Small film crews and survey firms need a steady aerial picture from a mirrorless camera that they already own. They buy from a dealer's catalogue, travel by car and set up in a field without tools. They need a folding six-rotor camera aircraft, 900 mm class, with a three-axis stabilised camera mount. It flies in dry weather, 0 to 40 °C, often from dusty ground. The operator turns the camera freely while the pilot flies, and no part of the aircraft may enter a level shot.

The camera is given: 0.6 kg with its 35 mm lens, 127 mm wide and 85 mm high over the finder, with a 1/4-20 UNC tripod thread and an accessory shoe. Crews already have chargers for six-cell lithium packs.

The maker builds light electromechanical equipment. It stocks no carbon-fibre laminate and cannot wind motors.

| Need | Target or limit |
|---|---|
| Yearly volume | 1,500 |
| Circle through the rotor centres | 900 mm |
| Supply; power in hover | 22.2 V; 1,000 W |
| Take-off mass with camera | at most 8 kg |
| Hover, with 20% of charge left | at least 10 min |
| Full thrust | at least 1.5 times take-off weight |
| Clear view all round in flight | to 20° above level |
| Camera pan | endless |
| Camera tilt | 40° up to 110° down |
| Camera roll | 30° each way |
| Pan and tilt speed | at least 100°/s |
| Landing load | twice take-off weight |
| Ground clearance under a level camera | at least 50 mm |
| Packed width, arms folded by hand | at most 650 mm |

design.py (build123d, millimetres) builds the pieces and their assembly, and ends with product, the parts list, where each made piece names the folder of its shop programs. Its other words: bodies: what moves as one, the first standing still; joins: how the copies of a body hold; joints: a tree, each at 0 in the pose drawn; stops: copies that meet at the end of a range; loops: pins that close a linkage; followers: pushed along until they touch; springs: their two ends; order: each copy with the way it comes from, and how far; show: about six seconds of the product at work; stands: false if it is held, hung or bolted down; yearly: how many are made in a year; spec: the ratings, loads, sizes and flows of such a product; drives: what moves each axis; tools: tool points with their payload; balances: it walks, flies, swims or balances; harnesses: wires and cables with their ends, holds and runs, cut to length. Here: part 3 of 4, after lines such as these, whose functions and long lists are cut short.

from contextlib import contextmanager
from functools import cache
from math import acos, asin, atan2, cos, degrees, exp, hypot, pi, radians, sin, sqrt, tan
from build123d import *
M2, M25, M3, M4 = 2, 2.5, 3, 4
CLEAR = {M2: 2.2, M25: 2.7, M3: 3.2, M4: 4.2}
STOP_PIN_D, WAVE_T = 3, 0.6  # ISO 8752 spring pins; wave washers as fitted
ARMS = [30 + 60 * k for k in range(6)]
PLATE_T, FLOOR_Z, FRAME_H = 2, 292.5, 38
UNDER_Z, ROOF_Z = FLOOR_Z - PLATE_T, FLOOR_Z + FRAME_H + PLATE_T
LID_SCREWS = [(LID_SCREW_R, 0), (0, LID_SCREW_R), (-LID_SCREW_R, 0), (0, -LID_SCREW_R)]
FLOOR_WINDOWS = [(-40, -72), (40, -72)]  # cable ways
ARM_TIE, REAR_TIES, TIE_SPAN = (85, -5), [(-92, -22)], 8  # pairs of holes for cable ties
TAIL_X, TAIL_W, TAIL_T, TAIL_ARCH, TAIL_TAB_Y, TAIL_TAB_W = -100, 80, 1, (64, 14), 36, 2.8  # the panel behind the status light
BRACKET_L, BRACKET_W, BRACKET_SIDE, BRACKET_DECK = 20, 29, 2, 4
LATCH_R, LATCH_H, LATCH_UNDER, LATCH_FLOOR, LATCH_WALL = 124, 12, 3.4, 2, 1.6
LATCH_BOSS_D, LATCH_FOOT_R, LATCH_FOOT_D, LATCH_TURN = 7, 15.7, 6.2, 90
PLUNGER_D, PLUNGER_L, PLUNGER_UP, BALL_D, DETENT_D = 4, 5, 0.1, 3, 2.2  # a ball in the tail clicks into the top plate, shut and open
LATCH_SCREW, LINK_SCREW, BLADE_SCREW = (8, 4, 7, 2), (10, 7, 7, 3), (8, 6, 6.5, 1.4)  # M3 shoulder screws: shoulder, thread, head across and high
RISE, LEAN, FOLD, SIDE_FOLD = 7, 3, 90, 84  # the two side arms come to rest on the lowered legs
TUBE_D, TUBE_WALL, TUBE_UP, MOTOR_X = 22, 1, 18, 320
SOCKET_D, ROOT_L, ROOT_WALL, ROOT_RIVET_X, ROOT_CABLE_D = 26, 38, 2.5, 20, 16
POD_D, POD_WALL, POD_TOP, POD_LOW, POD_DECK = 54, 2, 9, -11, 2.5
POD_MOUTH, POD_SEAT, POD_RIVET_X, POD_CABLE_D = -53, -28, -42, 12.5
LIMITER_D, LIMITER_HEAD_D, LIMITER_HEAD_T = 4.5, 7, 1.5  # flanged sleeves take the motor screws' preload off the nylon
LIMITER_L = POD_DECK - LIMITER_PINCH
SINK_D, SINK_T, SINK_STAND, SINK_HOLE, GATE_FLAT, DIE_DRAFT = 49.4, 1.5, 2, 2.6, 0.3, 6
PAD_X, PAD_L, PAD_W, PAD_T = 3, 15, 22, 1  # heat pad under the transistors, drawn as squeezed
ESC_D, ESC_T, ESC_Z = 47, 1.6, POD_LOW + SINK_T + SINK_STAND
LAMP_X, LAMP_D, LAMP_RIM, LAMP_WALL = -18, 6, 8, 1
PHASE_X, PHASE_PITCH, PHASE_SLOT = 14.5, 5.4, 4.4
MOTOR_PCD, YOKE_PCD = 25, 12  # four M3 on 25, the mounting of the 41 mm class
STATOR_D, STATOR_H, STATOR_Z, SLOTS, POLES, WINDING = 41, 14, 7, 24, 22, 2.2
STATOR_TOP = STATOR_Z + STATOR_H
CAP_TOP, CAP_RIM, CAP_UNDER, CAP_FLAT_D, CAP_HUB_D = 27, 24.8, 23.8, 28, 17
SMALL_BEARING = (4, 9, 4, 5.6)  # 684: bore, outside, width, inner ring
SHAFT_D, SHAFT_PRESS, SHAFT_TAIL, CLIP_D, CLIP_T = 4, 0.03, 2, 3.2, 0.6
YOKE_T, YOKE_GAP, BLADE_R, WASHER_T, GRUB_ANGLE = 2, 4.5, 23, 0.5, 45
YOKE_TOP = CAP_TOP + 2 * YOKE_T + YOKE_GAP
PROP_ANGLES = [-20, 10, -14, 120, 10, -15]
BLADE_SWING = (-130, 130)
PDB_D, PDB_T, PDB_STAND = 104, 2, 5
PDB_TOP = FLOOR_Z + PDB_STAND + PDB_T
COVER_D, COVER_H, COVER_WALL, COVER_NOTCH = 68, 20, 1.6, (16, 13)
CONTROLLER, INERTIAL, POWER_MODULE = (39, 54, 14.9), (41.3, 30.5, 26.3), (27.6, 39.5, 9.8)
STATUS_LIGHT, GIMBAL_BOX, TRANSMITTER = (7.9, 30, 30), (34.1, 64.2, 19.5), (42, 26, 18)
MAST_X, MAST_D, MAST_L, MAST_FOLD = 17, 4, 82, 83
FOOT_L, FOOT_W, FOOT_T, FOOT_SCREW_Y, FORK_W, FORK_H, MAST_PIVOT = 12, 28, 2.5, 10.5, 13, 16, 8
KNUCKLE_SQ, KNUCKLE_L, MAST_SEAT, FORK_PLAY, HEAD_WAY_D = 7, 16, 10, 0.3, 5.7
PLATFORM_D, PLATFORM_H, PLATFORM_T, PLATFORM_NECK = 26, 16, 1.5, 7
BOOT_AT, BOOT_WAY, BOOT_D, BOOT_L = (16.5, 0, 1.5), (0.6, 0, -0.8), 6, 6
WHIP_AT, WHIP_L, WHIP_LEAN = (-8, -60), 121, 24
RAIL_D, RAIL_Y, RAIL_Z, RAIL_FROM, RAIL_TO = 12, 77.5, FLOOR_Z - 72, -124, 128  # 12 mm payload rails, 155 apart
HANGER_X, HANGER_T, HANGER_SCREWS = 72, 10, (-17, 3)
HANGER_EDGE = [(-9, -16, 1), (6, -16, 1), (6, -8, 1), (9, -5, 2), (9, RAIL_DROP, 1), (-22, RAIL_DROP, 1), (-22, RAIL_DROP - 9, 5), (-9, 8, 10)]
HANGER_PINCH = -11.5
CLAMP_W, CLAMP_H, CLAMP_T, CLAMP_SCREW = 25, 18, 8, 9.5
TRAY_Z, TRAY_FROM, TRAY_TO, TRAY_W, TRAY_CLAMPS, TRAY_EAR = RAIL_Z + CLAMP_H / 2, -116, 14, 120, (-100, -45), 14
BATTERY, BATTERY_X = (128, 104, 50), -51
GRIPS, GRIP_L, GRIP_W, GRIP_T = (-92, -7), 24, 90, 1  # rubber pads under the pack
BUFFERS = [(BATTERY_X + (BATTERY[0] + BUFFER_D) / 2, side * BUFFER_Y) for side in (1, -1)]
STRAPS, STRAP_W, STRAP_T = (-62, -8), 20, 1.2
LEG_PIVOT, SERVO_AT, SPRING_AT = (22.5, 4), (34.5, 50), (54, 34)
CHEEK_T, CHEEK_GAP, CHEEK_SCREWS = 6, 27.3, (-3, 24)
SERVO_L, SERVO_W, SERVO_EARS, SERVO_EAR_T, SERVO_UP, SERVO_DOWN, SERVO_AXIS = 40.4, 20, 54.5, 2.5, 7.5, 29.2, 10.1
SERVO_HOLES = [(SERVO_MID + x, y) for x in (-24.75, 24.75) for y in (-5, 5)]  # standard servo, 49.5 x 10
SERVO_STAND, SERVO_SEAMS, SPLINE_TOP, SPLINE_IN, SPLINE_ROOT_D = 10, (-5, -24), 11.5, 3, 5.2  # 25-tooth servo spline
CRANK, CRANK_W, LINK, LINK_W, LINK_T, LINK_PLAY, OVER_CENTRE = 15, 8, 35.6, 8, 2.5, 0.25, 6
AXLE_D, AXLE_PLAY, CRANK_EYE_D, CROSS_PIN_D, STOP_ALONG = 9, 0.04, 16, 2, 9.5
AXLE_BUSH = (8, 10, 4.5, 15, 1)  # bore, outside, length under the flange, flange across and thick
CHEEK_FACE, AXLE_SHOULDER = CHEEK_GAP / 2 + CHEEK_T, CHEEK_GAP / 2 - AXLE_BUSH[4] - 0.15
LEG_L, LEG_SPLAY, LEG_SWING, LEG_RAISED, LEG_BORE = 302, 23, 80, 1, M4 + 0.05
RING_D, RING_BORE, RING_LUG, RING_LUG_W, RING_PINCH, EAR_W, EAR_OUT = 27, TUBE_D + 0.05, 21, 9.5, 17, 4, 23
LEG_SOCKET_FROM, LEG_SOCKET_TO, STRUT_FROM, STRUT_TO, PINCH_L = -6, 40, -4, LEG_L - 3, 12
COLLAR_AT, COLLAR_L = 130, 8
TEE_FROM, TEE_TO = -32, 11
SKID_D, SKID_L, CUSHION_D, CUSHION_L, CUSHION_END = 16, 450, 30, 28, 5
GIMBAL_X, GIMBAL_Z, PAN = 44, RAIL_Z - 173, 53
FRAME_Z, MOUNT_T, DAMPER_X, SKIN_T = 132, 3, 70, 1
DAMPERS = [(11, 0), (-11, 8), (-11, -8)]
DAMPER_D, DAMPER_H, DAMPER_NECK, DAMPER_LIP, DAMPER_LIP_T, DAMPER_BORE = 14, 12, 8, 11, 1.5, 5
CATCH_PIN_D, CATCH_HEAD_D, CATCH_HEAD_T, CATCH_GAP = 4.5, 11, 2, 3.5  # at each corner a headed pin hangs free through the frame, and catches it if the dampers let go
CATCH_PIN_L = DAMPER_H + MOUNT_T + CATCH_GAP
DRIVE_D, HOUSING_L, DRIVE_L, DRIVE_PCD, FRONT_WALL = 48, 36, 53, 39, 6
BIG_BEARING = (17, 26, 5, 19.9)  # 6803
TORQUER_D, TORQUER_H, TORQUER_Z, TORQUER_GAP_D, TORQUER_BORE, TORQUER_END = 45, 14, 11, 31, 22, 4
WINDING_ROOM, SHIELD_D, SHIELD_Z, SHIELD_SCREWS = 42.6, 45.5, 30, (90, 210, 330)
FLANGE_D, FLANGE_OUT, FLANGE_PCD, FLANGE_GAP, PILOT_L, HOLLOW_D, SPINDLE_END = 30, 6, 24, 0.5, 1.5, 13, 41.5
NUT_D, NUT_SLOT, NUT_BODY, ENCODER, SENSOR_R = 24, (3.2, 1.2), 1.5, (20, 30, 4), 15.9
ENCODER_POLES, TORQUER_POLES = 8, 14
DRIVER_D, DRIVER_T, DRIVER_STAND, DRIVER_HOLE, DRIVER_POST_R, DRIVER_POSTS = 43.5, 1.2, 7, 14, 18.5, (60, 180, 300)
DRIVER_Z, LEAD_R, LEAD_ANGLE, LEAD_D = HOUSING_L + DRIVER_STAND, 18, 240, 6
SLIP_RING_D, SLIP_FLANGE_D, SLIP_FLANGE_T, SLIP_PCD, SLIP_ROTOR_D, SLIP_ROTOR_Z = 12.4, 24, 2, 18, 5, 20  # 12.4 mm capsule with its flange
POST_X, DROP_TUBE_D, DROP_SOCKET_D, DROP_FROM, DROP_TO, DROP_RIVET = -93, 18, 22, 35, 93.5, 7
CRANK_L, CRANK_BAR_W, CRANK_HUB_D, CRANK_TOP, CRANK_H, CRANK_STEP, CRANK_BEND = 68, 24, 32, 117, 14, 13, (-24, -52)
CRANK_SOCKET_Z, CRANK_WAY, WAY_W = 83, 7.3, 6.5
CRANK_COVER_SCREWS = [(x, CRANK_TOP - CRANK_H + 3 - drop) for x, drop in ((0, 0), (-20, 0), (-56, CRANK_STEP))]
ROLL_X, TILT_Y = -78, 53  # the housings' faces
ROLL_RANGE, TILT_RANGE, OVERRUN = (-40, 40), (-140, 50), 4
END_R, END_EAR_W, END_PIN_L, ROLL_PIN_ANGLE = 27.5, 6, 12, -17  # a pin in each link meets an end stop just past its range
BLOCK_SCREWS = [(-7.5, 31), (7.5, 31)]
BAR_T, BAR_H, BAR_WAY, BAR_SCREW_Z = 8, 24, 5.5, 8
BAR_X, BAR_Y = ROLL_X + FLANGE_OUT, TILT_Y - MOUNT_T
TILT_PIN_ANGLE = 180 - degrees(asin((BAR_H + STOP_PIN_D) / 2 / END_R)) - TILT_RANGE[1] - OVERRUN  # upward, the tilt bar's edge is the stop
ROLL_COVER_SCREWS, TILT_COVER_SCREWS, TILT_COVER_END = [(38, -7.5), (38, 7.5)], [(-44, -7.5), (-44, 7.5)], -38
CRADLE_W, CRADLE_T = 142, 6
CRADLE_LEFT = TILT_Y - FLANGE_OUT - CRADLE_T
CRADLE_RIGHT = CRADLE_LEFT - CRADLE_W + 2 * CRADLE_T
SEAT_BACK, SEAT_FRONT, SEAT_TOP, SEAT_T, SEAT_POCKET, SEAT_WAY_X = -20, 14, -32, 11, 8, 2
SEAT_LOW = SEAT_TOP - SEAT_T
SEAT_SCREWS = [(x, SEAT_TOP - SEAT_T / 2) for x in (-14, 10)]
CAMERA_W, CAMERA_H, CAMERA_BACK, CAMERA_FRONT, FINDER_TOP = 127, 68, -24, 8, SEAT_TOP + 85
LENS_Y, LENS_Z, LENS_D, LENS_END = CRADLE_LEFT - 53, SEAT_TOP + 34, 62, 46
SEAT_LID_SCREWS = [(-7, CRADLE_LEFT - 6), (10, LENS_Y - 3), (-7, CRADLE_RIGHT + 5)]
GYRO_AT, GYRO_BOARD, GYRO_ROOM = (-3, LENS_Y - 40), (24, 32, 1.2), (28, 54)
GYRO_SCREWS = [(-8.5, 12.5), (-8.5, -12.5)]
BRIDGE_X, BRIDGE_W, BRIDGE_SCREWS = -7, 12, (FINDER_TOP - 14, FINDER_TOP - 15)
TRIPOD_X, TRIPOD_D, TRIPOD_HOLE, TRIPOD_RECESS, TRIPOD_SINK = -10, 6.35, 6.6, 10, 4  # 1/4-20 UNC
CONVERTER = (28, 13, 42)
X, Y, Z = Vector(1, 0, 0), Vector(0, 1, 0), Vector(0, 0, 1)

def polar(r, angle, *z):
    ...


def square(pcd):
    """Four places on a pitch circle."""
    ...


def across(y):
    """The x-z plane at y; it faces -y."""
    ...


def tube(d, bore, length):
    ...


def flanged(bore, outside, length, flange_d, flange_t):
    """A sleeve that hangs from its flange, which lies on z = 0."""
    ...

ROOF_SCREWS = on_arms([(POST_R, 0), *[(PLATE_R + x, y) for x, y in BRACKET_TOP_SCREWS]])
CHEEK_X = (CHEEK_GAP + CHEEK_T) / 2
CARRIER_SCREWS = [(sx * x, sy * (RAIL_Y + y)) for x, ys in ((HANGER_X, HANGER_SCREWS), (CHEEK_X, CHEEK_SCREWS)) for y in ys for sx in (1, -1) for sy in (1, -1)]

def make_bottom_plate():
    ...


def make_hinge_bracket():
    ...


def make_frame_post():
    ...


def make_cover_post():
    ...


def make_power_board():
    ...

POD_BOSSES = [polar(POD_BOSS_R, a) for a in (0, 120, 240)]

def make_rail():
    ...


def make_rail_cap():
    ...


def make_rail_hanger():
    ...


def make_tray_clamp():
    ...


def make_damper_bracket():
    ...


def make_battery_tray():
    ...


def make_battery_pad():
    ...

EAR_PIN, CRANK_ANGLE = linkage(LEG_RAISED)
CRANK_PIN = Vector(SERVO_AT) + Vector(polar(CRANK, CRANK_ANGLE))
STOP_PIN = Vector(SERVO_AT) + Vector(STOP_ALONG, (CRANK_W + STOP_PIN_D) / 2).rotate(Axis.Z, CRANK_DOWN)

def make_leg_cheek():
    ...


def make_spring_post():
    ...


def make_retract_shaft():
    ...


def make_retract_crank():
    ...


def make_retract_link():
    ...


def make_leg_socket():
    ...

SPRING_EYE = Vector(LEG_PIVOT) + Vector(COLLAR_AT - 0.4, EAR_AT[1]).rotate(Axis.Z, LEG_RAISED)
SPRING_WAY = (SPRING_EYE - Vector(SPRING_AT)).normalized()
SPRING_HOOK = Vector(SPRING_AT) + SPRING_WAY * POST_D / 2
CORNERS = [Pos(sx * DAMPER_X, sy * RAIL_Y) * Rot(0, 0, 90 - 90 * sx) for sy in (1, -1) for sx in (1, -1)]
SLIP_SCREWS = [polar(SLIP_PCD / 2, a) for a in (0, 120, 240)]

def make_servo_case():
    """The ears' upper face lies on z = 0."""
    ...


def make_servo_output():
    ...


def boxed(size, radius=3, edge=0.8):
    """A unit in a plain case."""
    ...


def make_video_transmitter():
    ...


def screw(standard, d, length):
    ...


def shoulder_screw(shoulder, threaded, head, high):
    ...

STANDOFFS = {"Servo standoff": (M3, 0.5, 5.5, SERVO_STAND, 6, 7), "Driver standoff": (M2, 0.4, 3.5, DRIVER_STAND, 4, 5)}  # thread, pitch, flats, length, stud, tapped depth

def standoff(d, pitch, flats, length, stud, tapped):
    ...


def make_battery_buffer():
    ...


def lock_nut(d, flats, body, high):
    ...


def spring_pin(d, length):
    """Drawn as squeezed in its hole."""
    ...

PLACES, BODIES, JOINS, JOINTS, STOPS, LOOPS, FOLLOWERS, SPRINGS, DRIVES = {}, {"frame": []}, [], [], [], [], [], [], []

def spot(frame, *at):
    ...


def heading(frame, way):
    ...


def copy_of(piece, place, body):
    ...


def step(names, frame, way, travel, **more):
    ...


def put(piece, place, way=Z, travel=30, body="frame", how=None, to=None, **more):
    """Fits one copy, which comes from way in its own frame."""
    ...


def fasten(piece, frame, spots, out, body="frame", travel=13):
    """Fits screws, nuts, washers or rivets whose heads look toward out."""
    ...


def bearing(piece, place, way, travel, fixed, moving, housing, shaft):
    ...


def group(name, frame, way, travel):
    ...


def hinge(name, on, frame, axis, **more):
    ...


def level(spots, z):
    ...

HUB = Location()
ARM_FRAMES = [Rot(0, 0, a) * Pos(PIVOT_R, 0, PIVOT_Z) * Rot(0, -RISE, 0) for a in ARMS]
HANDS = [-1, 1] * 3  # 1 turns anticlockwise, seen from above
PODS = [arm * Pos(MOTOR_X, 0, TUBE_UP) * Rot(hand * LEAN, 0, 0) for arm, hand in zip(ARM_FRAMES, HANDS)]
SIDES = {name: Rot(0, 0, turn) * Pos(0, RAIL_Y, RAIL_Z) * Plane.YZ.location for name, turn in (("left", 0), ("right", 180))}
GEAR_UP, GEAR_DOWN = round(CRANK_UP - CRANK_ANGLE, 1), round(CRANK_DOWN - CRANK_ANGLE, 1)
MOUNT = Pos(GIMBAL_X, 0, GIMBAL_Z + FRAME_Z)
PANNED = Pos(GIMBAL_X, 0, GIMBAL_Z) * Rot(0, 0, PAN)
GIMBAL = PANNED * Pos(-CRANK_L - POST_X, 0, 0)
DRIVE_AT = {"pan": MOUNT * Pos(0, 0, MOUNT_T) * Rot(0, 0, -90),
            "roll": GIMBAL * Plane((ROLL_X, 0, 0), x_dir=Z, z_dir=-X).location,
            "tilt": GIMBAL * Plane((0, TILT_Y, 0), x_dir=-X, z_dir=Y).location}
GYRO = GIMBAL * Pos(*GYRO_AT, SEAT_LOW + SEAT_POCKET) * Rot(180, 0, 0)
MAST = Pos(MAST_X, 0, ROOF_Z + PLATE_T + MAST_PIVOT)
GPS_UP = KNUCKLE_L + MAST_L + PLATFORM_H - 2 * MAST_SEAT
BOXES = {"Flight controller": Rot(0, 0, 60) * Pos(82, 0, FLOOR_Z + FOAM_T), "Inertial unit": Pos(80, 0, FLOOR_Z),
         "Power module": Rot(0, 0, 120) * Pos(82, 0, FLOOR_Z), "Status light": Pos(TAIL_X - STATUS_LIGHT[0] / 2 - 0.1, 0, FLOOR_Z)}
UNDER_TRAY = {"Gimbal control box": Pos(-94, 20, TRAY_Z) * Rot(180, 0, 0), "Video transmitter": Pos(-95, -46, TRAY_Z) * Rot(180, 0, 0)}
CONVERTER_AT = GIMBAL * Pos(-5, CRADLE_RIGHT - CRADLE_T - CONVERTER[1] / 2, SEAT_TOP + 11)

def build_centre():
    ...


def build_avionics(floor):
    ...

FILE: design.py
def build_side(name, side):
    """One rail with its hangers, clamps and retract. Both servos stand ahead of their cheeks."""
    fore = heading(side, Z)[0]
    crank, link, leg = f"{name} retract", f"{name} link", f"{name} leg"
    strut = side * Plane((*LEG_PIVOT, 0), x_dir=polar(1, LEG_RAISED + 90, 0), z_dir=polar(1, LEG_RAISED, 0)).location
    axle = side * Plane((*SERVO_AT, 0), x_dir=polar(1, CRANK_ANGLE, 0), z_dir=Z * -fore).location
    servo = side * Plane((*SERVO_AT, fore * (CHEEK_FACE + SERVO_STAND)), x_dir=X, z_dir=Z * -fore).location
    rod = side * Plane(CRANK_PIN, x_dir=EAR_PIN - CRANK_PIN, z_dir=Z).location

    def fit_cheek(out):
        with group(f"{name} cheek {'ab'[out > 0]}", side, Z * out, 130):
            cheek = put("Leg cheek", side * Pos(0, 0, out * CHEEK_X - CHEEK_T / 2))
            put("Shaft bush", side * Plane((*SERVO_AT, out * CHEEK_GAP / 2), z_dir=Z * -out).location, Z, 8, how="press", to=cheek)
        return cheek

    with group(f"{name} rail", side, X, 60):
        rail = put("Rail", side * Pos(0, 0, min(fore * RAIL_FROM, fore * RAIL_TO)))
        cheeks = [fit_cheek(-1)]
        with group(f"{name} linkage", side, Z, 25):
            arm = put("Retract crank", axle, body=crank)
            shaft = put("Retract shaft", axle, Z, 26, crank)
            cross_pin = put("Spring pin 2x16", axle * Rot(90, 0, 0), Z, 18, crank, "press", arm)
            JOINS.append([cross_pin, shaft, "press"])
            socket = put("Leg socket", strut, Y, 20, leg)
            for out in (1, -1):
                put("Retract link", rod * Pos(0, 0, out * (EAR_W / 2 + LINK_PLAY + LINK_T / 2) - LINK_T / 2), Z * out, 25, link)
            fasten("Link screw", rod, level([(0, 0), (LINK, 0)], LINK_SCREW[0] / 2), Z, link, 18)
            fasten("Lock nut M3", rod, level([(0, 0), (LINK, 0)], -LINK_SCREW[0] / 2), -Z, link)
        put("Spring post", side * Pos(*SPRING_AT, -CHEEK_GAP / 2))
        cheeks.append(fit_cheek(1))
        for out in (1, -1):
            fasten("Button screw M2.5x12", side, [(*SPRING_AT, out * CHEEK_FACE)], Z * out)
        fasten("Cap screw M4x45", side, [(*LEG_PIVOT, CHEEK_FACE)], Z)
        fasten("Lock nut M4", side, [(*LEG_PIVOT, -CHEEK_FACE)], -Z)
        pin = put("Spring pin 3x40", side * Pos(STOP_PIN), Z, 42)
        JOINS.extend([pin, cheek, "press"] for cheek in cheeks)
        fasten("Servo standoff", servo, level(SERVO_HOLES, SERVO_STAND), -Z)
        unit = [copy_of("Servo case", servo, "frame"), copy_of("Servo output", axle * Pos(0, 0, -CHEEK_FACE - SERVO_STAND), crank)]
        step(unit, servo, -Z, 20)
        fasten("Button screw M3x8", servo, level(SERVO_HOLES, -SERVO_EAR_T), -Z)
        riders = [("Rail hanger", x) for x in (HANGER_X, -HANGER_X)] + [("Tray clamp", x) for x in TRAY_CLAMPS] + [("Damper bracket", GIMBAL_X + x) for x in (DAMPER_X, -DAMPER_X)]
        for piece, x in sorted(riders, key=lambda rider: abs(rider[1])):
            place = side * Pos(0, 0, fore * x)
            put(piece, place, Z if fore * x > 0 else -Z, RAIL_TO + 10 - abs(x), how="clamp", to=rail)
            if piece == "Rail hanger":
                fasten("Button screw M3x12", place, [(HANGER_EDGE[1][0], HANGER_PINCH, 0)], X)
            if piece == "Damper bracket":
                fasten("Cap screw M2.5x16", place, [(CLAMP_SCREW, CLAMP_H / 2, 0)], Y)
        for x, out in ((RAIL_TO, fore), (RAIL_FROM, -fore)):
            put("Rail cap", side * Plane((0, 0, fore * x), z_dir=Z * out).location, how="press", to=rail)
    hinge(crank, "frame", side * Pos(*SERVO_AT), Z, range=[GEAR_UP, GEAR_DOWN])
    hinge(link, crank, rod, Z)
    hinge(leg, "frame", strut, Y)
    LOOPS.append({"between": [link, leg], "at": spot(rod, LINK, 0, 0), "axis": heading(rod, Z)})
    STOPS.append({"joint": crank, "at": GEAR_DOWN, "between": [arm, pin]})
    DRIVES.append({"joint": crank, "by": unit, "rated": 0.67, "peak": 2, "speed": 375})
    return leg, side, strut, socket


def build_leg(leg, side, strut, socket):
    with group(leg, strut, Z, 40):
        shank = put("Strut", strut, body=leg, how="clamp", to=socket)
        collar = put("Spring collar", strut * Pos(0, 0, COLLAR_AT), -Z, COLLAR_AT + 5, leg, "clamp", shank)
        tee = put("Skid tee", strut * Pos(0, 0, LEG_L), Z, 30, leg, "clamp", shank)
        along = strut * Pos(0, 0, LEG_L) * Rot(90, 0, 0)
        skid = put("Skid", along * Pos(0, 0, -SKID_L / 2), Z, SKID_L / 2 + 20, leg, "glue", tee)
        for turn in (0, 180):
            put("Skid cushion", along * Rot(turn, 0, 0) * Pos(0, 0, SKID_L / 2), Z, 35, leg, "press", skid)
        fasten("Cap screw M3x10", strut, [(-RING_PINCH, RING_LUG_W / 2, z) for z in (COLLAR_AT + COLLAR_L / 2, LEG_L + TEE_FROM + PINCH_L / 2)], Y, leg)
    fasten("Cap screw M3x10", strut, [(-RING_PINCH, RING_LUG_W / 2, LEG_SOCKET_TO - PINCH_L / 2)], Y, leg)
    spring = put("Leg spring", side * Plane(SPRING_HOOK, x_dir=SPRING_WAY.rotate(Axis.Z, 90), z_dir=SPRING_WAY).location, X, 12)
    SPRINGS.append({"copy": spring, "from": ["frame", spot(side, SPRING_HOOK)], "to": [leg, spot(side, SPRING_EYE)]})


def build_motor(n, deck, arm, rotor):
    """The shaft goes through the upper bearing while a hollow anvil backs its inner ring through the empty lower seat.
    The lower bearing follows under a punch that bears on both rings, with the base's flange in a collet and the shaft's top on the anvil."""
    _, _, width, _ = SMALL_BEARING
    with group(f"motor {n}", deck, Z, 20):
        base = put("Motor base", deck, body=arm)
        bearing("Motor bearing", deck * Pos(0, 0, STATOR_TOP - width), Z, 8, arm, rotor, base, f"Motor shaft-{n}")
        stator = put("Stator", deck, Z, 20, arm, "glue", base)
        put("Wave washer", deck * Pos(0, 0, STATOR_TOP), Z, 5, rotor)
        with group(f"bell {n}", deck, Z, 30):
            cap = put("Motor cap", deck * Rot(0, 0, PROP_ANGLES[n - 1]), body=rotor)
            shaft = put("Motor shaft", deck, Z, 32, rotor, "press", cap)
            ring = put("Magnet ring", deck, -Z, 30, rotor, "glue", cap)
        bearing("Motor bearing", deck, -Z, 8, arm, rotor, base, shaft)
        put("Shaft clip", deck * Pos(0, 0, -CLIP_T), -X, 8, rotor)
    hinge(rotor, arm, deck, Z)
    DRIVES.append({"joint": rotor, "by": [stator, ring], "rated": 0.35, "peak": 0.5, "speed": 8880 * 6})


def build_propeller(n, hub, hand, rotor):
    lower = CAP_TOP + YOKE_T
    roots = {f"blade {n}{letter}": hub * Rot(0, 0, turn) * Pos(BLADE_R, 0, lower + YOKE_GAP / 2) for letter, turn in (("a", 0), ("b", 180))}
    bolts = [(BLADE_R, 0), (-BLADE_R, 0)]
    with group(f"propeller {n}", hub, Z, 15):
        put("Blade yoke", hub * Pos(0, 0, CAP_TOP), body=rotor)
        fasten("Blade screw", hub, level(bolts, CAP_TOP), -Z, rotor, 15)
        put("Yoke spacer", hub * Pos(0, 0, lower), Z, 12, rotor)
        washers = fasten("Friction washer", hub, level(bolts, lower), Z, rotor)
        for (name, root), washer in zip(roots.items(), washers):
            blade = put("Blade CCW" if hand > 0 else "Blade CW", root, Z, 15, name)
            hinge(name, rotor, root, Z * hand, range=list(BLADE_SWING), holds_by=[washer, blade])
        fasten("Friction washer", hub, level(bolts, lower + YOKE_GAP - WASHER_T), Z, rotor)
        put("Blade yoke", hub * Pos(0, 0, lower + YOKE_GAP), Z, 10, rotor)
        fasten("Lock nut M3", hub, level(bolts, YOKE_TOP), Z, rotor)
    fasten("Button screw M2.5x12", hub, [(0, y * YOKE_PCD / 2, YOKE_TOP) for y in (1, -1)], Z, rotor)
    put("Grub screw", hub * Plane(polar(SHAFT_D / 2 - 0.05 + 6, GRUB_ANGLE, lower + YOKE_GAP / 2), z_dir=polar(1, GRUB_ANGLE, 0)).location, Z, 8, rotor)


def build_arm(n, frame, pod, hand):
    arm, rotor, front, beam = f"arm {n}", f"rotor {n}", n in (1, 6), n in (2, 5)
    with group(arm, frame, X, 20):
        root = put("Front arm root" if front else "Arm root", frame, body=arm)
        boom = put("Red arm tube" if n == 1 else "Arm tube CCW" if hand > 0 else "Arm tube CW", frame * Pos(ROOT_WALL, 0, TUBE_UP), X, 40, arm, "glue", root)
        put("Motor pod", pod, X, 30, arm, "glue", boom)
        put("Root cap", frame * Plane((0, 0, TUBE_UP), z_dir=-X).location, Z, 10, arm, "press", root)
        for out in (1, -1):
            rivets = fasten("Blind rivet", frame, [(ROOT_RIVET_X, out * SOCKET_D / 2, TUBE_UP)], Y * out, arm) + fasten("Blind rivet", pod, [(POD_RIVET_X, 0, out * SOCKET_D / 2)], Z * out, arm)
            JOINS.extend([rivet, boom, "stake"] for rivet in rivets)  # set by pulling the mandrel
        build_motor(n, pod * Pos(0, 0, POD_TOP), arm, rotor)
        fasten("Limiter", pod, level(square(MOTOR_PCD), POD_TOP - LIMITER_L), -Z, arm, 22)
        fasten("Button screw M3x8", pod, level(square(MOTOR_PCD), POD_TOP - LIMITER_L - LIMITER_HEAD_T), -Z, arm)
        put("Speed controller", pod * Pos(0, 0, ESC_Z), -Z, 12, arm)
        with group(f"sink {n}", pod, -Z, 12):
            sink = put("Heat sink", pod * Pos(0, 0, POD_LOW), body=arm)
            put("Heat pad", pod * Pos(PAD_X, 0, ESC_Z - PAD_T), Z, 5, arm, "glue", sink)
            put("Lamp lens", pod * Pos(LAMP_X, 0, POD_LOW + SINK_T), Z, 8, arm, "glue", sink)
        fasten("Tapping screw 2.2x13", pod, level(POD_BOSSES, POD_LOW), -Z, arm)
        build_propeller(n, pod * Pos(0, 0, POD_TOP) * Rot(0, 0, PROP_ANGLES[n - 1]), hand, rotor)
    fasten("Cap screw M4x35", frame, [(0, BRACKET_W / 2, 0)], Y)
    fasten("Lock nut M4", frame, [(0, -BRACKET_W / 2, 0)], -Y)
    first = {f"latch {n}": LATCH_TURN, **({f"{'left' if n == 2 else 'right'} retract": GEAR_DOWN} if beam else {})}
    hinge(arm, "frame", frame, Y, range=[0, SIDE_FOLD if beam else FOLD], after=first, holds_by=[f"Latch-{n}", root], lifted=True)
    STOPS.append({"joint": arm, "at": 0, "between": [root, f"Hinge bracket-{n}"]})
    if not beam:
        STOPS.append({"joint": arm, "at": FOLD, "between": [root, "Bottom plate-1"]})


def build_latch(n, place, roof):
    name, detent = f"latch {n}", f"detent {n}"
    seated = sqrt(BALL_D ** 2 - DETENT_D ** 2) / 2
    with group(name, place, Z, 10):
        latch = put("Latch", place, body=name)
        body, ball = copy_of("Plunger body", place * Pos(-LATCH_FOOT_R, 0, PLUNGER_UP), name), copy_of("Plunger ball", place * Pos(-LATCH_FOOT_R, 0, seated), detent)
        step([body, ball], place, -Z, 8)
        JOINS.append([body, latch, "press"])
    put("Wave washer", place * Pos(0, 0, LATCH_UNDER + LATCH_FLOOR), Z, 13)
    put("Latch screw", place * Pos(0, 0, LATCH_SCREW[0] - PLATE_T), Z, 20)
    hinge(name, "frame", place, Z, range=[0, LATCH_TURN], holds_by=[ball, roof])
    JOINTS.append({"name": detent, "type": "slide", "on": name, "moves": detent, "at": spot(place, -LATCH_FOOT_R, 0, seated), "axis": [0, 0, 1], "range": [0, 0.68]})
    FOLLOWERS.append({"joint": detent, "between": [ball, roof], "toward": -1})
    STOPS.extend({"joint": name, "at": at, "between": [latch, roof]} for at in (0, LATCH_TURN))


def build_roof():
    put("Terminal cover", Pos(0, 0, PDB_TOP), Z, 35)
    fasten("Button screw M2.5x6", HUB, [(0, 0, PDB_TOP + COVER_H + COVER_WALL)], Z)
    put("Tail panel", Pos(TAIL_X, 0, FLOOR_Z), Z, 40)
    with group("roof", HUB, Z, 30):
        roof = put("Top plate", Pos(0, 0, ROOF_Z - PLATE_T))
        JOINS.extend([nut, roof, "press"] for nut in fasten("Press nut", HUB, level(LID_SCREWS, ROOF_Z - PLATE_T), -Z))
    fasten("Button screw M2.5x6", HUB, level(ROOF_SCREWS, ROOF_Z), Z)
    for n, a in enumerate(ARMS, 1):
        build_latch(n, Rot(0, 0, a) * Pos(LATCH_R, 0, ROOF_Z), roof)
    build_mast()
    fasten("Button screw M3x6", HUB, level(LID_SCREWS, ROOF_Z + PLATE_T), Z)
    put("Whip aerial", Pos(*WHIP_AT, ROOF_Z), how="glue", to=roof)

def build_mast():
    with group("mast", HUB, Z, 20):
        put("Centre lid", Pos(0, 0, ROOF_Z))
        base, feet = MAST * Pos(0, 0, -MAST_PIVOT), [(0, FOOT_SCREW_Y), (0, -FOOT_SCREW_Y)]
        foot = put("Mast foot", base)
        fasten("Button screw M3x10", base, level(feet, FOOT_T), Z)
        fasten("Lock nut M3", base, level(feet, -PLATE_T), -Z)
        knuckle = put("Mast knuckle", MAST, Z, 15, "mast")
        fasten("Cap screw M3x16", MAST, [(0, -KNUCKLE_SQ / 2, 0)], -Y)
        fasten("Lock nut M3", MAST, [(0, FORK_W / 2, 0)], Y)
        rod = put("Mast rod", MAST * Pos(0, 0, KNUCKLE_L - MAST_SEAT), Z, 15, "mast", "glue", knuckle)
        platform = put("Mast platform", MAST * Pos(0, 0, GPS_UP - PLATFORM_H), Z, 15, "mast", "glue", rod)
        put("Satellite receiver", MAST * Pos(0, 0, GPS_UP), Z, 10, "mast", "glue", platform)
    hinge("mast", "frame", MAST, -Y, range=[0, MAST_FOLD], holds_by=[foot, knuckle])
    STOPS.append({"joint": "mast", "at": 0, "between": [knuckle, foot]})


def build_drive(name, fixed, n, **travel):
    """One direct drive of the gimbal, up to its board."""
    at, width = DRIVE_AT[name], BIG_BEARING[2]
    shaft = f"Drive shaft-{n}"
    with group(f"{name} drive", at, Z, 60):
        housing = put("Drive housing", at, body=fixed)
        stator = put("Gimbal stator", at, Z, 32, fixed, "glue", housing)
        bearing("Gimbal bearing", at, -Z, 8, fixed, name, housing, shaft)
        put("Drive shaft", at * Rot(0, 0, PAN if name == "pan" else 0), -Z, 45, name)
        sleeve = put("Rotor sleeve", at, Z, 40, name, "glue", shaft)
        rotor = put("Gimbal rotor", at * Pos(0, 0, TORQUER_Z), Z, 35, name, "glue", sleeve)
        shield = put("End shield", at, Z, 15, fixed)
        put("Wire bush", at * Pos(polar(LEAD_R, LEAD_ANGLE, SHIELD_Z)), Z, 8, fixed, "press", shield)
        for a in SHIELD_SCREWS:
            fasten("Cap screw M2x5", at, [polar(DRIVE_D / 2, a, (SHIELD_Z + HOUSING_L) / 2)], polar(1, a, 0), fixed)
        bearing("Gimbal bearing", at * Pos(0, 0, HOUSING_L - width), Z, 12, fixed, name, shield, shaft)
        nut = put("Preload nut", at, Z, 8, name, "glue", shaft)  # thread locker
        put("Encoder magnet", at * Pos(0, 0, HOUSING_L + NUT_BODY), Z, 5, name, "glue", nut)
        fasten("Driver standoff", at, [polar(DRIVER_POST_R, a, HOUSING_L) for a in DRIVER_POSTS], Z, fixed)
        put("Driver board", at * Pos(0, 0, DRIVER_Z), Z, 10, fixed)
        fasten("Driver standoff", at, [polar(DRIVER_POST_R, a, DRIVER_Z + DRIVER_T) for a in DRIVER_POSTS], Z, fixed)
    fasten("Button screw M2.5x8", at, level(square(DRIVE_PCD), -MOUNT_T), -Z, fixed)
    hinge(name, fixed, at, Z if name == "pan" else -Z, **travel)
    DRIVES.append({"joint": name, "by": [stator, rotor], "rated": 0.2, "peak": 0.3, "speed": 30 if name == "roll" else 130})


def close_drive(name, fixed):
    at = DRIVE_AT[name]
    put("Pan cap" if name == "pan" else "Drive cap", at * Pos(0, 0, HOUSING_L), Z, 25, fixed)
    fasten("Cap screw M2x5", at, [polar(DRIVER_POST_R, a, DRIVE_L) for a in DRIVER_POSTS], Z, fixed)


def sideways(spots, y):
    return [(x, y, z) for x, z in spots]


def lengthways(spots, x):
    return [(x, y, z) for y, z in spots]


def build_gimbal():
    g = GIMBAL
    with group("gimbal", HUB, -Z, 70):
        put("Gimbal frame", MOUNT)
        for corner in CORNERS:
            fasten("Damper", MOUNT * corner, level(DAMPERS, MOUNT_T + DAMPER_H / 2), Z)
            put("Damper plate", MOUNT * corner * Pos(0, 0, MOUNT_T + DAMPER_H), Z, 8)
        build_drive("pan", "frame", 1)
        bush = put("Slip ring bush", DRIVE_AT["pan"] * Pos(0, 0, SLIP_ROTOR_Z + 2), -Z, 36, "pan", "press", "Drive shaft-1")
        close_drive("pan", "frame")
        ring = [copy_of("Slip ring body", DRIVE_AT["pan"], "frame"), copy_of("Slip ring rotor", DRIVE_AT["pan"], "pan")]
        step(ring, HUB, Z, 36)
        JOINS.append([ring[1], bush, "press"])
        fasten("Tapping screw 2.2x6.5", DRIVE_AT["pan"], level(SLIP_SCREWS, DRIVE_L + SLIP_FLANGE_T), Z)

        crank = put("Pan crank", PANNED, -Z, 10, "pan")
        fasten("Cap screw M2.5x16", PANNED, level(square(FLANGE_PCD), CRANK_TOP), -Z, "pan")
        drop = put("Drop tube", g * Pos(POST_X, 0, DROP_FROM), -Z, 15, "pan", "glue", crank)
        put("Tube block", g, -Z, 20, "pan", "glue", drop)
        rivets = fasten("Blind rivet", g, [(POST_X, DROP_SOCKET_D / 2, z) for z in (DROP_FROM + DROP_RIVET, DROP_TO - DROP_RIVET)], Y, "pan")
        JOINS.extend([rivet, drop, "stake"] for rivet in rivets)  # set by pulling the mandrel
        put("Roll plate", g * Pos(ROLL_X, 0, 0), X, 10, "pan")
        fasten("Button screw M3x8", g, lengthways(BLOCK_SCREWS, ROLL_X + MOUNT_T), X, "pan")
        build_drive("roll", "pan", 2, range=list(ROLL_RANGE))

        bar = put("Roll bar", g * Pos(BAR_X, 0, 0), X, 10, "roll")
        put("Spring pin 3x12", g * Plane((ROLL_X + END_PIN_L / 2, *polar(END_R, ROLL_PIN_ANGLE)), z_dir=X).location, Z, 16, "roll", "press", bar)
        fasten("Button screw M2.5x12", g, lengthways(square(FLANGE_PCD), BAR_X + BAR_T), X, "roll")
        bar = put("Tilt bar", g * Pos(0, BAR_Y, 0), Y, 10, "roll")
        put("Short wire bush", g * Plane((BAR_X + BAR_T - BAR_WAY / 2, BAR_Y, 0), z_dir=Y).location, Z, 10, "roll", "press", bar)
        fasten("Button screw M3x14", g, [(BAR_X + BAR_T / 2, BAR_Y + BAR_T, z) for z in (BAR_SCREW_Z, -BAR_SCREW_Z)], Y, "roll")
        build_drive("tilt", "roll", 3, range=list(TILT_RANGE))

        left = put("Cradle side", g * Pos(0, CRADLE_LEFT, 0), -Y, 10, "tilt")
        put("Spring pin 3x12", g * across(TILT_Y - END_PIN_L / 2).location * Pos(polar(END_R, TILT_PIN_ANGLE)), Z, 14, "tilt", "press", left)
        fasten("Button screw M2.5x8", g, sideways(square(FLANGE_PCD), CRADLE_LEFT + 2.5), -Y, "tilt")
        put("Camera seat", g, -Y, 10, "tilt")
        fasten("Button screw M3x12", g, sideways(SEAT_SCREWS, CRADLE_LEFT + CRADLE_T), Y, "tilt")
        right = put("Cradle post", g * Pos(0, CRADLE_RIGHT - CRADLE_T, 0), -Y, 10, "tilt")
        fasten("Button screw M3x12", g, sideways(SEAT_SCREWS, CRADLE_RIGHT - CRADLE_T), -Y, "tilt")
        put("Wire bush", g * Plane((SEAT_WAY_X, CRADLE_RIGHT, SEAT_LOW + 4.5), z_dir=-Y).location, Z, 8, "tilt", "press", right)
        put("Video converter", CONVERTER_AT, -Y, 10, "tilt", "glue", right)
        put("Gyro board", GYRO, Z, 12, "tilt")
        fasten("Cap screw M2x4", GYRO, level(GYRO_SCREWS, GYRO_BOARD[2]), Z, "tilt")

        put("Crank cover", PANNED * Pos(0, CRANK_BAR_W / 2, 0), Y, 10, "pan")
        fasten("Cap screw M2x5", PANNED, sideways(CRANK_COVER_SCREWS, CRANK_BAR_W / 2 + SKIN_T), Y, "pan")
        close_drive("roll", "pan")
        put("Roll cover", g * Pos(BAR_X + BAR_T, 0, 0), X, 10, "roll")
        fasten("Cap screw M2x5", g, lengthways(ROLL_COVER_SCREWS, BAR_X + BAR_T + SKIN_T), X, "roll")
        put("Tilt cover", g * Pos(0, BAR_Y + BAR_T, 0), Y, 10, "roll")
        fasten("Cap screw M2x5", g, sideways(TILT_COVER_SCREWS, BAR_Y + BAR_T + SKIN_T), Y, "roll")
        close_drive("tilt", "roll")
        put("Gyro lid", g * Pos(0, 0, SEAT_LOW - SKIN_T), -Z, 10, "tilt")
        fasten("Cap screw M2x5", g, level(SEAT_LID_SCREWS, SEAT_LOW - SKIN_T), -Z, "tilt")
    for corner in CORNERS:
        under = MOUNT * corner * Pos(0, 0, MOUNT_T + DAMPER_H)
        outboard = CLAMP_SCREW if corner.position.X * corner.position.Y > 0 else -CLAMP_SCREW
        fasten("Button screw M2.5x8", under, [(0, -outboard, 0)], -Z)
        fasten("Catch pin", under, [(0, outboard, -CATCH_PIN_L)], -Z, travel=20)
        fasten("Cap screw M2.5x30", under, [(0, outboard, -CATCH_PIN_L - CATCH_HEAD_T)], -Z)
    put("Camera", g, X, 60, "tilt")
    fasten("Camera screw", g, [(TRIPOD_X, LENS_Y, SEAT_LOW + TRIPOD_SINK)], -Z, "tilt")
    put("Cradle bridge", g * Pos(BRIDGE_X, 0, 0), Z, 22, "tilt")
    fasten("Bridge screw", g, [(BRIDGE_X, CRADLE_LEFT + CRADLE_T, BRIDGE_SCREWS[0])], Y, "tilt")  # its head passes the tilt bar's edge
    fasten("Bridge screw", g, [(BRIDGE_X, CRADLE_RIGHT - CRADLE_T, BRIDGE_SCREWS[1])], -Y, "tilt")
    fasten("Shoe screw", g, [(BRIDGE_X, LENS_Y, FINDER_TOP + 4)], Z, "tilt")


def build_tray(tray):
    top = TRAY_Z + PLATE_T
    for piece, y in (("Cap screw M2.5x20", RAIL_Y + CLAMP_SCREW), ("Button screw M2.5x8", RAIL_Y - CLAMP_SCREW)):
        fasten(piece, HUB, [(x, side * y, top) for x in TRAY_CLAMPS for side in (1, -1)], Z)
    fasten("Battery buffer", HUB, level(BUFFERS, top), Z)
    fasten("Lock nut M3", HUB, level(BUFFERS, TRAY_Z), -Z)
    for x in GRIPS:
        put("Battery pad", Pos(x, 0, top), Z, 10, how="glue", to=tray)
    for piece, place in UNDER_TRAY.items():
        put(piece, place, how="glue", to=tray)
    put("Cloverleaf aerial", Pos(spot(UNDER_TRAY["Video transmitter"], -TRANSMITTER[0] / 2, 0, TRANSMITTER[2] / 2)), -X, 10)


bottom_plate = build_centre()
with group("undercarriage", HUB, -Z, 30):
    battery_tray = put("Battery tray", Pos(0, 0, TRAY_Z))
    legs = [build_side(name, side) for name, side in SIDES.items()]
    build_tray(battery_tray)
fasten("Button screw M3x8", HUB, level(CARRIER_SCREWS, FLOOR_Z), Z)
build_avionics(bottom_plate)
for number, parts in enumerate(zip(ARM_FRAMES, PODS, HANDS), 1):
    build_arm(number, *parts)
build_roof()
build_gimbal()
for parts in legs:
    build_leg(*parts)
put("Battery", Pos(BATTERY_X, 0, TRAY_Z + PLATE_T + GRIP_T), -X, 160)
for strap_x in STRAPS:
    put("Battery strap", Pos(strap_x, 0, TRAY_Z + PLATE_T + GRIP_T), None, how="tie", to="Battery-1", in_place="wound")  # closed by hook and loop
    JOINS.append([BODIES["frame"][-1], "Battery tray-1", "tie"])
JOINTS.sort(key=lambda joint: joint["on"] != "frame")

# ---------------------------------------------------------------- wiring
# 22.2 V from the battery, 42 A for the rotors at hover and 135 A at most: power board, six speed controllers, three branches fused at 3 A
#   rotors 1 to 6: the speed controller in the pod (limited to 22.5 A by its shunt), by "Arm n" and "Motor n"; their throttle comes by "Control"
# 7 V, 3 A from the power board: both retract servos, by "Left retract" and "Right retract"; each has its own channel, trimmed to its stop pin
# 5 V, 3 A from the power module: flight controller, inertial unit, satellite receiver and status light, on their CAN leads
# 24 V, 2 A from the gimbal control box: video transmitter, pan driver and, through the slip ring, roll and tilt drivers, gyro board and converter
#   pan, roll and tilt motors and their angle sensors: the driver board under each cap; 0.47 A each at peak torque, 1.65 A for the whole rail
# The pilot stops the rotors by radio; the battery's polarised anti-spark plugs cut all rails.

VOLTS, GIMBAL_VOLTS, BUS_OUT_ANGLE = 22.2, 24, 120
ROTOR_AMPS, PHASE_AMPS = 7, 12  # from the battery at hover; rms in each motor lead at rated torque
PHASES, GEARS = ["U", "V", "W"], {"left": "LEFT", "right": "RIGHT"}
CONTROL_LEAD = ["M1", "M2", "M3", "M4", "M5", "M6", *GEARS.values(), "GND"]
SERVO_LEADS = {name: [net, "+7V", "GND"] for name, net in GEARS.items()}
CAN_LEAD = ["+5V", "CANH", "CANL", "GND"]
GIMBAL_BUS = ["+24V", "GND", "CANH", "CANL", "VIDEO", "GND"]
VIDEO_LEAD = ["+24V", "GND", "VIDEO", "GND"]
SIGNALS = {"CANH": "white", "CANL": "blue", **dict.fromkeys(GEARS.values(), "orange"), **{f"M{n}": "white" for n in range(1, 7)}}
COLOURS = {**SIGNALS, "GND": "black", "V": "yellow", "W": "black"}
FLOOR, RAILS = Pos(0, 0, FLOOR_Z), Pos(0, 0, RAIL_Z)
UNITS = {**BOXES, **UNDER_TRAY}
HARNESSES = []


def on_board(board, ref, **more):
    return {"board": board, "ref": ref, **more}


def on_unit(copy, by, at, out, row, frame=None, **more):
    frame = frame or UNITS[copy[:-2]]
    return {"on": copy, "by": by, "at": spot(frame, *at), "out": heading(frame, Vector(out).normalized()), "row": heading(frame, row), **more}


def held(frame, at, along, **by):
    return {**by, "at": spot(frame, *at), "along": heading(frame, Vector(along).normalized())}


def led(frame, *points):
    return [spot(frame, *at) for at in points]


def wires(nets, size, amps, a="a", b="b"):
    return [[net, f"{a}.{pin}", f"{b}.{pin}", f"{size} silicone {COLOURS.get(net, 'red')}", 0.02 if net in SIGNALS else amps] for pin, net in enumerate(nets, 1)]


def lead(name, after, a, b, via, nets, size, amps, cover=None, **holds):
    """A harness from a to b, pin to pin."""
    run = ["a", *via, "b"]
    HARNESSES.append({"name": name, "after": after, "ends": {"a": a, "b": b}, "holds": holds, "runs": [{"via": run, "cover": cover} if cover else run], "wires": wires(nets, size, amps)})


def video_lead(name, after, a, b, via, nets, size, amps, **holds):
    """Supply and data twisted together; video and its screen, the last two pins, in a micro coax."""
    lead(name, after, a, b, via, nets[:-2], size, amps, "twisted", **holds)
    cores = [[net, str(pin), str(pin), COLOURS.get(net, "white"), 0.02] for pin, net in enumerate(nets, 1)][-2:]
    HARNESSES[-1]["cables"] = [{"kind": "micro coax 75 ohm", "d": 0.6, "from": "a", "to": "b", "cores": cores}]


def cable(name, after, a, b, via, kind, d, **holds):
    """A ready-made cable."""
    HARNESSES.append({"name": name, "after": after, "ends": {"a": a, "b": b}, "holds": holds, "runs": [["a", *via, "b"]], "cables": [{"kind": kind, "d": d, "from": "a", "to": "b", "amps": 0.05}]})


def wire_arm(n, angle, arm, pod):
    """The lead flexes between the floor's tie and the root's grommet. Its 45 mm of slack in the tube let the board be soldered, and the lead stuck to it, outside the pod."""
    spoke, controller, hung = Rot(0, 0, angle) * FLOOR, f"Speed controller-{n}", f"Cap screw M4x35-{n}"
    HARNESSES.append({
        "name": f"Arm {n}", "after": f"@motor {n}",
        "ends": {"supply": on_board("Power board-1", f"J{10 + n}", after=hung), "header": on_board("Power board-1", f"J{20 + n}", after=hung, keyed="it reaches only its own arm's header"),
                 "pads": on_board(controller, "J1", out=heading(pod, Vector(-0.96, 0, 0.28))), "throttle": on_board(controller, "J2", out=heading(pod, Vector(0, 0.6, 0.8)))},
        "holds": {"floor": held(spoke, (*ARM_TIE, 3.1), X, tie="Bottom plate-1", after=hung), "root": held(arm, (0, 0, TUBE_UP), X, by=f"Root cap-{n}"),
                  "pod": held(pod, (1 - ESC_D / 2, 0, -2.2), X, by="glue", on=controller)},
        "runs": [["supply", 56, *led(spoke, (55, -4, 11)), "floor"], ["pod", 8, "pads"],
                 {"via": ["floor", 98, *led(spoke, (98, 10, 4), (101, 23, 11), (108, 15, 19), (118, 0, 20)), "root", 340, "pod"], "cover": "braid"},
                 ["header", 58, *led(spoke, (53, -6.5, 29)), "floor"], ["pod", 28, *led(pod, (-14, 0, 1.5), (-8, -5, 1)), "throttle"]],
        "wires": [*wires(["VBAT", "GND"], "AWG16", ROTOR_AMPS, "supply", "pads"),
                  [f"M{n}>THROTTLE", "header.1", "throttle.1", "AWG26 silicone orange", 0.02], ["GND", "header.3", "throttle.2", "AWG26 silicone brown", 0.02]]})
    windings = on_unit(f"Stator-{n}", "lead", (PHASE_X, 0, POD_TOP + STATOR_Z - WINDING), -Z, Y, pod, pitch=3.5)
    lead(f"Motor {n}", f"@motor {n}", windings, on_board(controller, "J3", out=heading(pod, Vector(-0.8, 0, 0.6))), [66, *led(pod, (13, 7, 0.5), (4, 13, 0), (-4, 6, 0), (3, -1, -1))], PHASES, "AWG16", PHASE_AMPS)


def wire_centre():
    after, power = "Status light-1", "Power board-1"
    controller, module = "Flight controller-1", "Power module-1"
    (deep, wide, high), flank = CONTROLLER, POWER_MODULE[1] / 2
    lead("Control", after, on_unit(controller, "JST GH 9", (-deep / 2, 0, 11), -X, Y), on_board(power, "J2"), [30, *led(FLOOR, polar(48, 60, 22))], CONTROL_LEAD, "AWG28", 0.05)
    lead("Module supply", after, on_board(power, "J3"), on_unit(module, "lead", (-POWER_MODULE[0] / 2, 0, 7), -X, Y), [38, *led(FLOOR, polar(52, 122, 23))], ["MODULE", "GND"], "AWG24", 0.5)
    lead("Controller bus", after, on_unit(module, "JST PA 4", (6, -flank, 5), -Y, X), on_unit(controller, "JST PA 4", (6, wide / 2, 6), Y, X), [50], CAN_LEAD, "AWG24", 1.4, "twisted")
    lead("Inertial bus", after, on_unit("Inertial unit-1", "JST GH 4", (12, INERTIAL[1] / 2, 7), Y, X), on_unit(controller, "JST GH 4", (10, -wide / 2, 6), -Y, X), [55], CAN_LEAD, "AWG28", 0.2, "twisted")
    lead("Light bus", after, on_unit("Status light-1", "lead", (STATUS_LIGHT[0] / 2, 8, 6), X, Y), on_unit(module, "JST GH 4", (-2, flank, 6), Y, X),
         [70, *led(FLOOR, (-84, 24, 6), (-73, 44, 6))], CAN_LEAD, "AWG28", 0.2, "twisted")
    lead("Satellite bus", "Whip aerial-1", on_unit("Satellite receiver-1", "lead", Vector(BOOT_AT) + Vector(BOOT_WAY) * BOOT_L + Z * GPS_UP, BOOT_WAY, Y, MAST), on_unit(controller, "JST GH 4", (-12, 6, high), Z, Y),
         [85, *led(MAST, (25, 0, 68), (13, 0, 40)), "mast", 105, *led(MAST, (10, 24, 2), (12, 52, 8))], CAN_LEAD, "AWG28", 0.2, "sleeve",
         mast=held(MAST, (5.1, 0, 13), -Z, tie="Mast knuckle-1"))
    cable("Aerial", "Whip aerial-1", on_unit("Whip aerial-1", "lead", (0, 4.4, 2.5), Y, X, Pos(*WHIP_AT, ROOF_Z)), on_unit(controller, "U.FL", (-12, -8, high), Z, Y, exit=polar(-1, 60, 0)),
          [135, *led(FLOOR, (-2, -42, 45), (7, -25, 40), (16, -10, 33), (29, 30, 31))], "coax", 1.13)
    # The battery's leads are soldered in before the board is bolted down
    pack = on_unit("Battery-1", "AS150", (BATTERY_X - BATTERY[0] / 2, -10, 27), -X, -Y, RAILS, after="Battery-1", keyed="plus and minus are of opposite gender; plus makes first through its precharge resistor")
    lead("Battery", "Board spacer-1", on_board(power, "J1", out=(-0.8, 0, 0.6)), pack,
         [62, "floor", 140, *led(FLOOR, (-150, -18, 3), (-172, -14, -20))], ["VBAT", "GND"], "AWG8", 6 * ROTOR_AMPS, floor=held(FLOOR, (*REAR_TIES[0], 6.4), -X, tie="Bottom plate-1", after=after))


def wire_undercarriage():
    after, power, box, tray = "Status light-1", "Power board-1", "Gimbal control box-1", "Battery tray-1"
    deep, _, high = GIMBAL_BOX
    left, right = (on_unit(f"Servo case-{n}", "lead", (SERVO_AXIS - SERVO_L, 0, 3 - SERVO_DOWN), -X, Z, servo) for n, servo in enumerate(PLACES["Servo case"], 1))
    (rear_x, window_y), (front_x, _) = FLOOR_WINDOWS
    lead("Left retract", after, left, on_board(power, "J5", keyed="a flag on the lead, and its name on the board"),
         [42, "near", 100, "far", 95, *led(FLOOR, (front_x + 3, window_y, 0), (35, -50, 28))], SERVO_LEADS["left"], "AWG24", 0.7, "bonded",
         **{name: held(FLOOR, (x, y, -3.2), -Y, by="tape", on="Bottom plate-1") for name, x, y in (("near", 56, 48), ("far", 55, -50))})
    lead("Right retract", after, right, on_board(power, "J6"), [95, *led(FLOOR, (front_x - 3, window_y, 0), (28, -54, 28))], SERVO_LEADS["right"], "AWG24", 0.7, "bonded")
    # The two gimbal leads are tied to the rear hangers, pass their windows and run along the tray's edges, beside the battery's way out
    on_left, on_right = ({"hanger": held(RAILS, (HANGER_T / 2 + 2 - HANGER_X, side * (RAIL_Y + 7), 42), -Z, tie=f"Rail hanger-{n}"),
                          "tray": held(RAILS, (TRAY_FROM + 8, side * (TRAY_W / 2 - 2.5), CLAMP_H / 2 + PLATE_T + 1.9), -X, by="tape", on=tray)} for side, n in ((1, 2), (-1, 4)))
    lead("Gimbal supply", after, on_board(power, "J4"), on_unit(box, "lead", (0, 18, high), (-0.8, 0, 0.6), Y),
         [105, *led(FLOOR, (-27, -56, 27), (rear_x, window_y, 0), (-54, -79, -12)), "hanger", 68, *led(RAILS, (-HANGER_X, -RAIL_Y, 24)),
          "tray", 150, *led(RAILS, (-142, -52, 0), (-148, -36, -24), (-128, -6, -28))],
         ["GIMBAL", "GND"], "AWG24", 2, "sleeve", **on_right)
    lead("Gimbal commands", after, on_unit("Power module-1", "JST GH 4", (POWER_MODULE[0] / 2, -8, 6), X, Y), on_unit(box, "lead", (0, -10, high), (-0.8, 0, 0.6), Y),
         [65, *led(FLOOR, (-52, 106, -6), (-61, 90, -14)), "hanger", 68, *led(RAILS, (-HANGER_X, RAIL_Y, 24)), "tray", 135, *led(RAILS, (-146, 52, 2), (-152, 42, -22), (-130, 33, -27))],
         CAN_LEAD, "AWG28", 0.1, "twisted", **on_left)
    video_lead("Transmitter", after, on_unit(box, "JST GH 4", (10, 24, high), Z, X), on_unit("Video transmitter-1", "JST GH 4", (12, 0, TRANSMITTER[2]), Z, X),
               [85, *led(RAILS, (-88, -25, -43))], VIDEO_LEAD, "AWG28", 0.15)
    video_lead("Pan bus", "@gimbal", on_unit(box, "JST GH 6", (deep / 2, 22, 9), X, Y), on_board("Driver board-1", "J1"),
               [43, "tray", 105, *led(RAILS, (32, -42, 6))], GIMBAL_BUS, "AWG28", 0.47, tray=held(RAILS, (-42, -26, 7), (1, -0.5, 0), by="tape", on=tray))
    video_lead("Slip ring", "@gimbal", on_unit(box, "JST GH 6", (deep / 2, -10, 9), X, Y), on_unit("Slip ring body-1", "lead", (0, 0, DRIVE_L + 4), Z, Y, DRIVE_AT["pan"], pitch=1),
               [34, "tray", 135, *led(RAILS, (20, 36, 5), (42, 28, 24))], GIMBAL_BUS, "AWG28", 1, tray=held(RAILS, (-42, 32, 7), X, by="tape", on=tray))


def wire_gimbal():
    g, way_x, way_z = GIMBAL, BAR_X + BAR_T - BAR_WAY / 2, CRANK_TOP - 1.5 - CRANK_WAY / 2
    for n, (name, at) in enumerate(DRIVE_AT.items(), 1):
        board = f"Driver board-{n}"
        windings = on_unit(f"Gimbal stator-{n}", "lead", polar(LEAD_R, LEAD_ANGLE, TORQUER_Z + TORQUER_H + TORQUER_END), Z, polar(1, LEAD_ANGLE + 90, 0), at, pitch=1.2)
        lead(f"{name.capitalize()} motor", board, windings, on_board(board, "J3", out=heading(at, -Z)), [14], PHASES, "AWG26", 0.5)
    roll_shaft, tilt_shaft = (led(DRIVE_AT[name], (0, 0, HOUSING_L), (0, 0, -FLANGE_OUT / 2)) for name in ("roll", "tilt"))
    crank = led(PANNED, (CRANK_BEND[1] - 3, 0, way_z - CRANK_STEP)) + led(g, (POST_X, 0, DROP_TO - 8), (POST_X, -2, DROP_FROM + 7), (POST_X - 11, 0, 30), (POST_X - 23, 0, 38))
    video_lead("Roll bus", "Roll bar-1", on_unit("Slip ring rotor-1", "lead", (0, 0, FRAME_Z + MOUNT_T + SLIP_ROTOR_Z), -Z, Y, PANNED, pitch=1), on_board("Driver board-2", "J1"),
               [60, *led(PANNED, (0, 0, CRANK_TOP + 4)), "crank", 160, *crank], GIMBAL_BUS, "AWG28", 1, crank=held(PANNED, (-20, -2.4, way_z), -X, by="glue", on="Pan crank-1"))
    bars = led(g, (way_x, BAR_Y - 2, 0), (way_x + 10, BAR_Y + 5.5, 0), (TILT_COVER_END - 2, BAR_Y + 5.5, 0), (-31, TILT_Y + 16, 0), (-35, TILT_Y + 38, 0))
    video_lead("Tilt bus", "Cradle side-1", on_board("Driver board-2", "J2"), on_board("Driver board-3", "J1", fitted_in_place=True), [85, *roll_shaft, "bar", 115, *bars], GIMBAL_BUS, "AWG30", 0.55,
               bar=held(g, (way_x - 1, 20, 0), Y, by="glue", on="Roll bar-1"))
    floor = SEAT_LOW + 4.5  # the cradle's lead keeps to the hollow shaft and its channel, without a loop under the tilt motor
    video_lead("Gyro bus", "Gyro board-1", on_board("Driver board-3", "J2"), on_board("Gyro board-1", "J1", fitted_in_place=True),
               [85, *tilt_shaft, "side", 105, *led(g, (SEAT_WAY_X, CRADLE_LEFT + 2, SEAT_TOP), (SEAT_WAY_X, CRADLE_LEFT - 6, floor), (SEAT_WAY_X, LENS_Y, floor))], GIMBAL_BUS, "AWG30", 0.07,
               side=held(g, (SEAT_WAY_X, CRADLE_LEFT + 2.5, -20), -Z, by="glue", on="Cradle side-1"))
    video_lead("Converter", "Gyro board-1", on_board("Gyro board-1", "J2", fitted_in_place=True), on_unit("Video converter-1", "JST GH 4", (7, -2, 0), -Z, X, CONVERTER_AT),
               [45, *led(g, (SEAT_WAY_X, CRADLE_RIGHT - CRADLE_T, floor))], VIDEO_LEAD, "AWG30", 0.06)
    cable("Camera", "Camera screw-1", on_unit("Video converter-1", "lead", (-CONVERTER[0] / 2, 0, 14), -X, Z, CONVERTER_AT), on_unit("Camera-1", "mould", (CAMERA_BACK, LENS_Y - 55, SEAT_TOP + 25), -X, Z, g),
          [65, *led(g, (-44, LENS_Y - 73, SEAT_TOP + 25))], "thin HDMI lead", 2.2)


for number, parts in enumerate(zip(ARMS, ARM_FRAMES, PODS), 1):
    wire_arm(number, *parts)
wire_centre()
wire_undercarriage()
wire_gimbal()


def copies(piece, maker, *sizes):
    shape = maker(*sizes)
    return [place * shape for place in PLACES[piece]]


def made(look, *names):
    return {name: {"folder": name.lower().replace(" ", "_"), **look} for name in names}


def unit(name, grams, finish="black plastic", material="ABS", **more):
    return {"bought": name, "grams": grams, "finish": finish, "material": material, **more}


def thread(male, d, pitch, start, end):
    return {"male": male, "d": d, "pitch": pitch, "from": list(start), "to": list(end)}


CARBON = {"material": "phenolic laminate", "finish": "#1b1c1e plastic"}
ANODISED = {"material": "aluminium 6061-T6", "finish": "#222326 anodised"}
NYLON = {"material": "PA6-GF30", "finish": "black plastic"}
RED_NYLON = {"material": "PA6-GF30", "finish": "#c4201c plastic"}
CASING = {"material": "PC-ABS V0", "finish": "black plastic"}
RUBBER = {"material": "rubber EPDM", "finish": "black rubber"}
BOARD = {"material": "FR4", "finish": "green plastic"}
OUTRUNNER = "frameless outrunner motor 4114, 24 slots, 22 poles, 400 KV, 22.2 V 500 W"
TORQUER = f"frameless torque motor 45 x 14, bore 22, {TORQUER_POLES} poles, 24 V, 11 ohm, 0.3 N m/A"
SLIP_RING = "capsule slip ring 12.4 mm, 6 circuits of 2 A"
SERVO = "retract servo with steel gears in a metal case, 180 deg, 2 N m, 7 V"
PLUNGER = "press-in spring ball plunger 4 x 5, ball 3, stroke 0.8, 2.5 to 6 N"
SPINS = [(f"rotor {n}", hand) for n, hand in enumerate(HANDS, 1)]
FLIGHT = [({"pan": -PAN, "tilt": -60}, 1.3), ({"pan": -PAN - 60, "tilt": -100, "roll": 20}, 1.2), ({"pan": -20, "tilt": 25, "roll": -20}, 1.5),
          ({"pan": -PAN, "tilt": 0, "roll": 0}, 0.8), ({"left retract": GEAR_DOWN, "right retract": GEAR_DOWN}, 2)]

if __name__ == "__main__":
    assembly = Compound(children=[
        *copies("Bottom plate", make_bottom_plate),  # Bottom plate
        *copies("Hinge bracket", make_hinge_bracket),  # Hinge bracket
        *copies("Frame post", make_frame_post),  # Frame post
        *copies("Cover post", make_cover_post),  # Cover post
        *copies("Button screw M2.5x6", screw, "ISO7380", M25, 6),  # Button screw M2.5x6
        *copies("Board spacer", tube, 6, CLEAR[M3], PDB_STAND),  # Board spacer
        *copies("Power board", make_power_board),  # Power board
        *copies("Button screw M3x14", screw, "ISO7380", M3, 14),  # Button screw M3x14
        *copies("Lock nut M3", lock_nut, M3, 5.5, 2.4, 4),  # Lock nut M3
        *copies("Battery tray", make_battery_tray),  # Battery tray
        *copies("Rail", make_rail),  # Rail
        *copies("Leg cheek", make_leg_cheek),  # Leg cheek
        *copies("Shaft bush", flanged, *AXLE_BUSH),  # Shaft bush
        *copies("Retract crank", make_retract_crank),  # Retract crank
        *copies("Retract shaft", make_retract_shaft),  # Retract shaft
        *copies("Spring pin 2x16", spring_pin, CROSS_PIN_D, CRANK_EYE_D),  # Spring pin 2x16
        *copies("Spring pin 3x40", spring_pin, STOP_PIN_D, 40),  # Spring pin 3x40
        *copies("Servo standoff", standoff, *STANDOFFS["Servo standoff"]),  # Servo standoff
        *copies("Servo case", make_servo_case),  # Servo case
        *copies("Servo output", make_servo_output),  # Servo output
        *copies("Button screw M3x8", screw, "ISO7380", M3, 8),  # Button screw M3x8
        *copies("Button screw M3x6", screw, "ISO7380", M3, 6),  # Button screw M3x6
        *copies("Leg socket", make_leg_socket),  # Leg socket
        *copies("Retract link", make_retract_link),  # Retract link
        *copies("Link screw", shoulder_screw, *LINK_SCREW),  # Link screw
        *copies("Spring post", make_spring_post),  # Spring post
        *copies("Button screw M2.5x12", screw, "ISO7380", M25, 12),  # Button screw M2.5x12
        *copies("Cap screw M4x45", screw, "ISO4762", M4, 45),  # Cap screw M4x45
        *copies("Lock nut M4", lock_nut, M4, 7, 3.2, 5),  # Lock nut M4
        *copies("Damper bracket", make_damper_bracket),  # Damper bracket
        *copies("Cap screw M2.5x16", screw, "ISO4762", M25, 16),  # Cap screw M2.5x16
        *copies("Tray clamp", make_tray_clamp),  # Tray clamp
        *copies("Rail hanger", make_rail_hanger),  # Rail hanger
        *copies("Button screw M3x12", screw, "ISO7380", M3, 12),  # Button screw M3x12
        *copies("Rail cap", make_rail_cap),  # Rail cap
        *copies("Cap screw M2.5x20", screw, "ISO4762", M25, 20),  # Cap screw M2.5x20
        *copies("Button screw M2.5x8", screw, "ISO7380", M25, 8),  # Button screw M2.5x8
        *copies("Battery buffer", make_battery_buffer),  # Battery buffer
        *copies("Battery pad", make_battery_pad),  # Battery pad
        *copies("Gimbal control box", boxed, GIMBAL_BOX),  # Gimbal control box
        *copies("Video transmitter", make_video_transmitter),  # Video transmitter
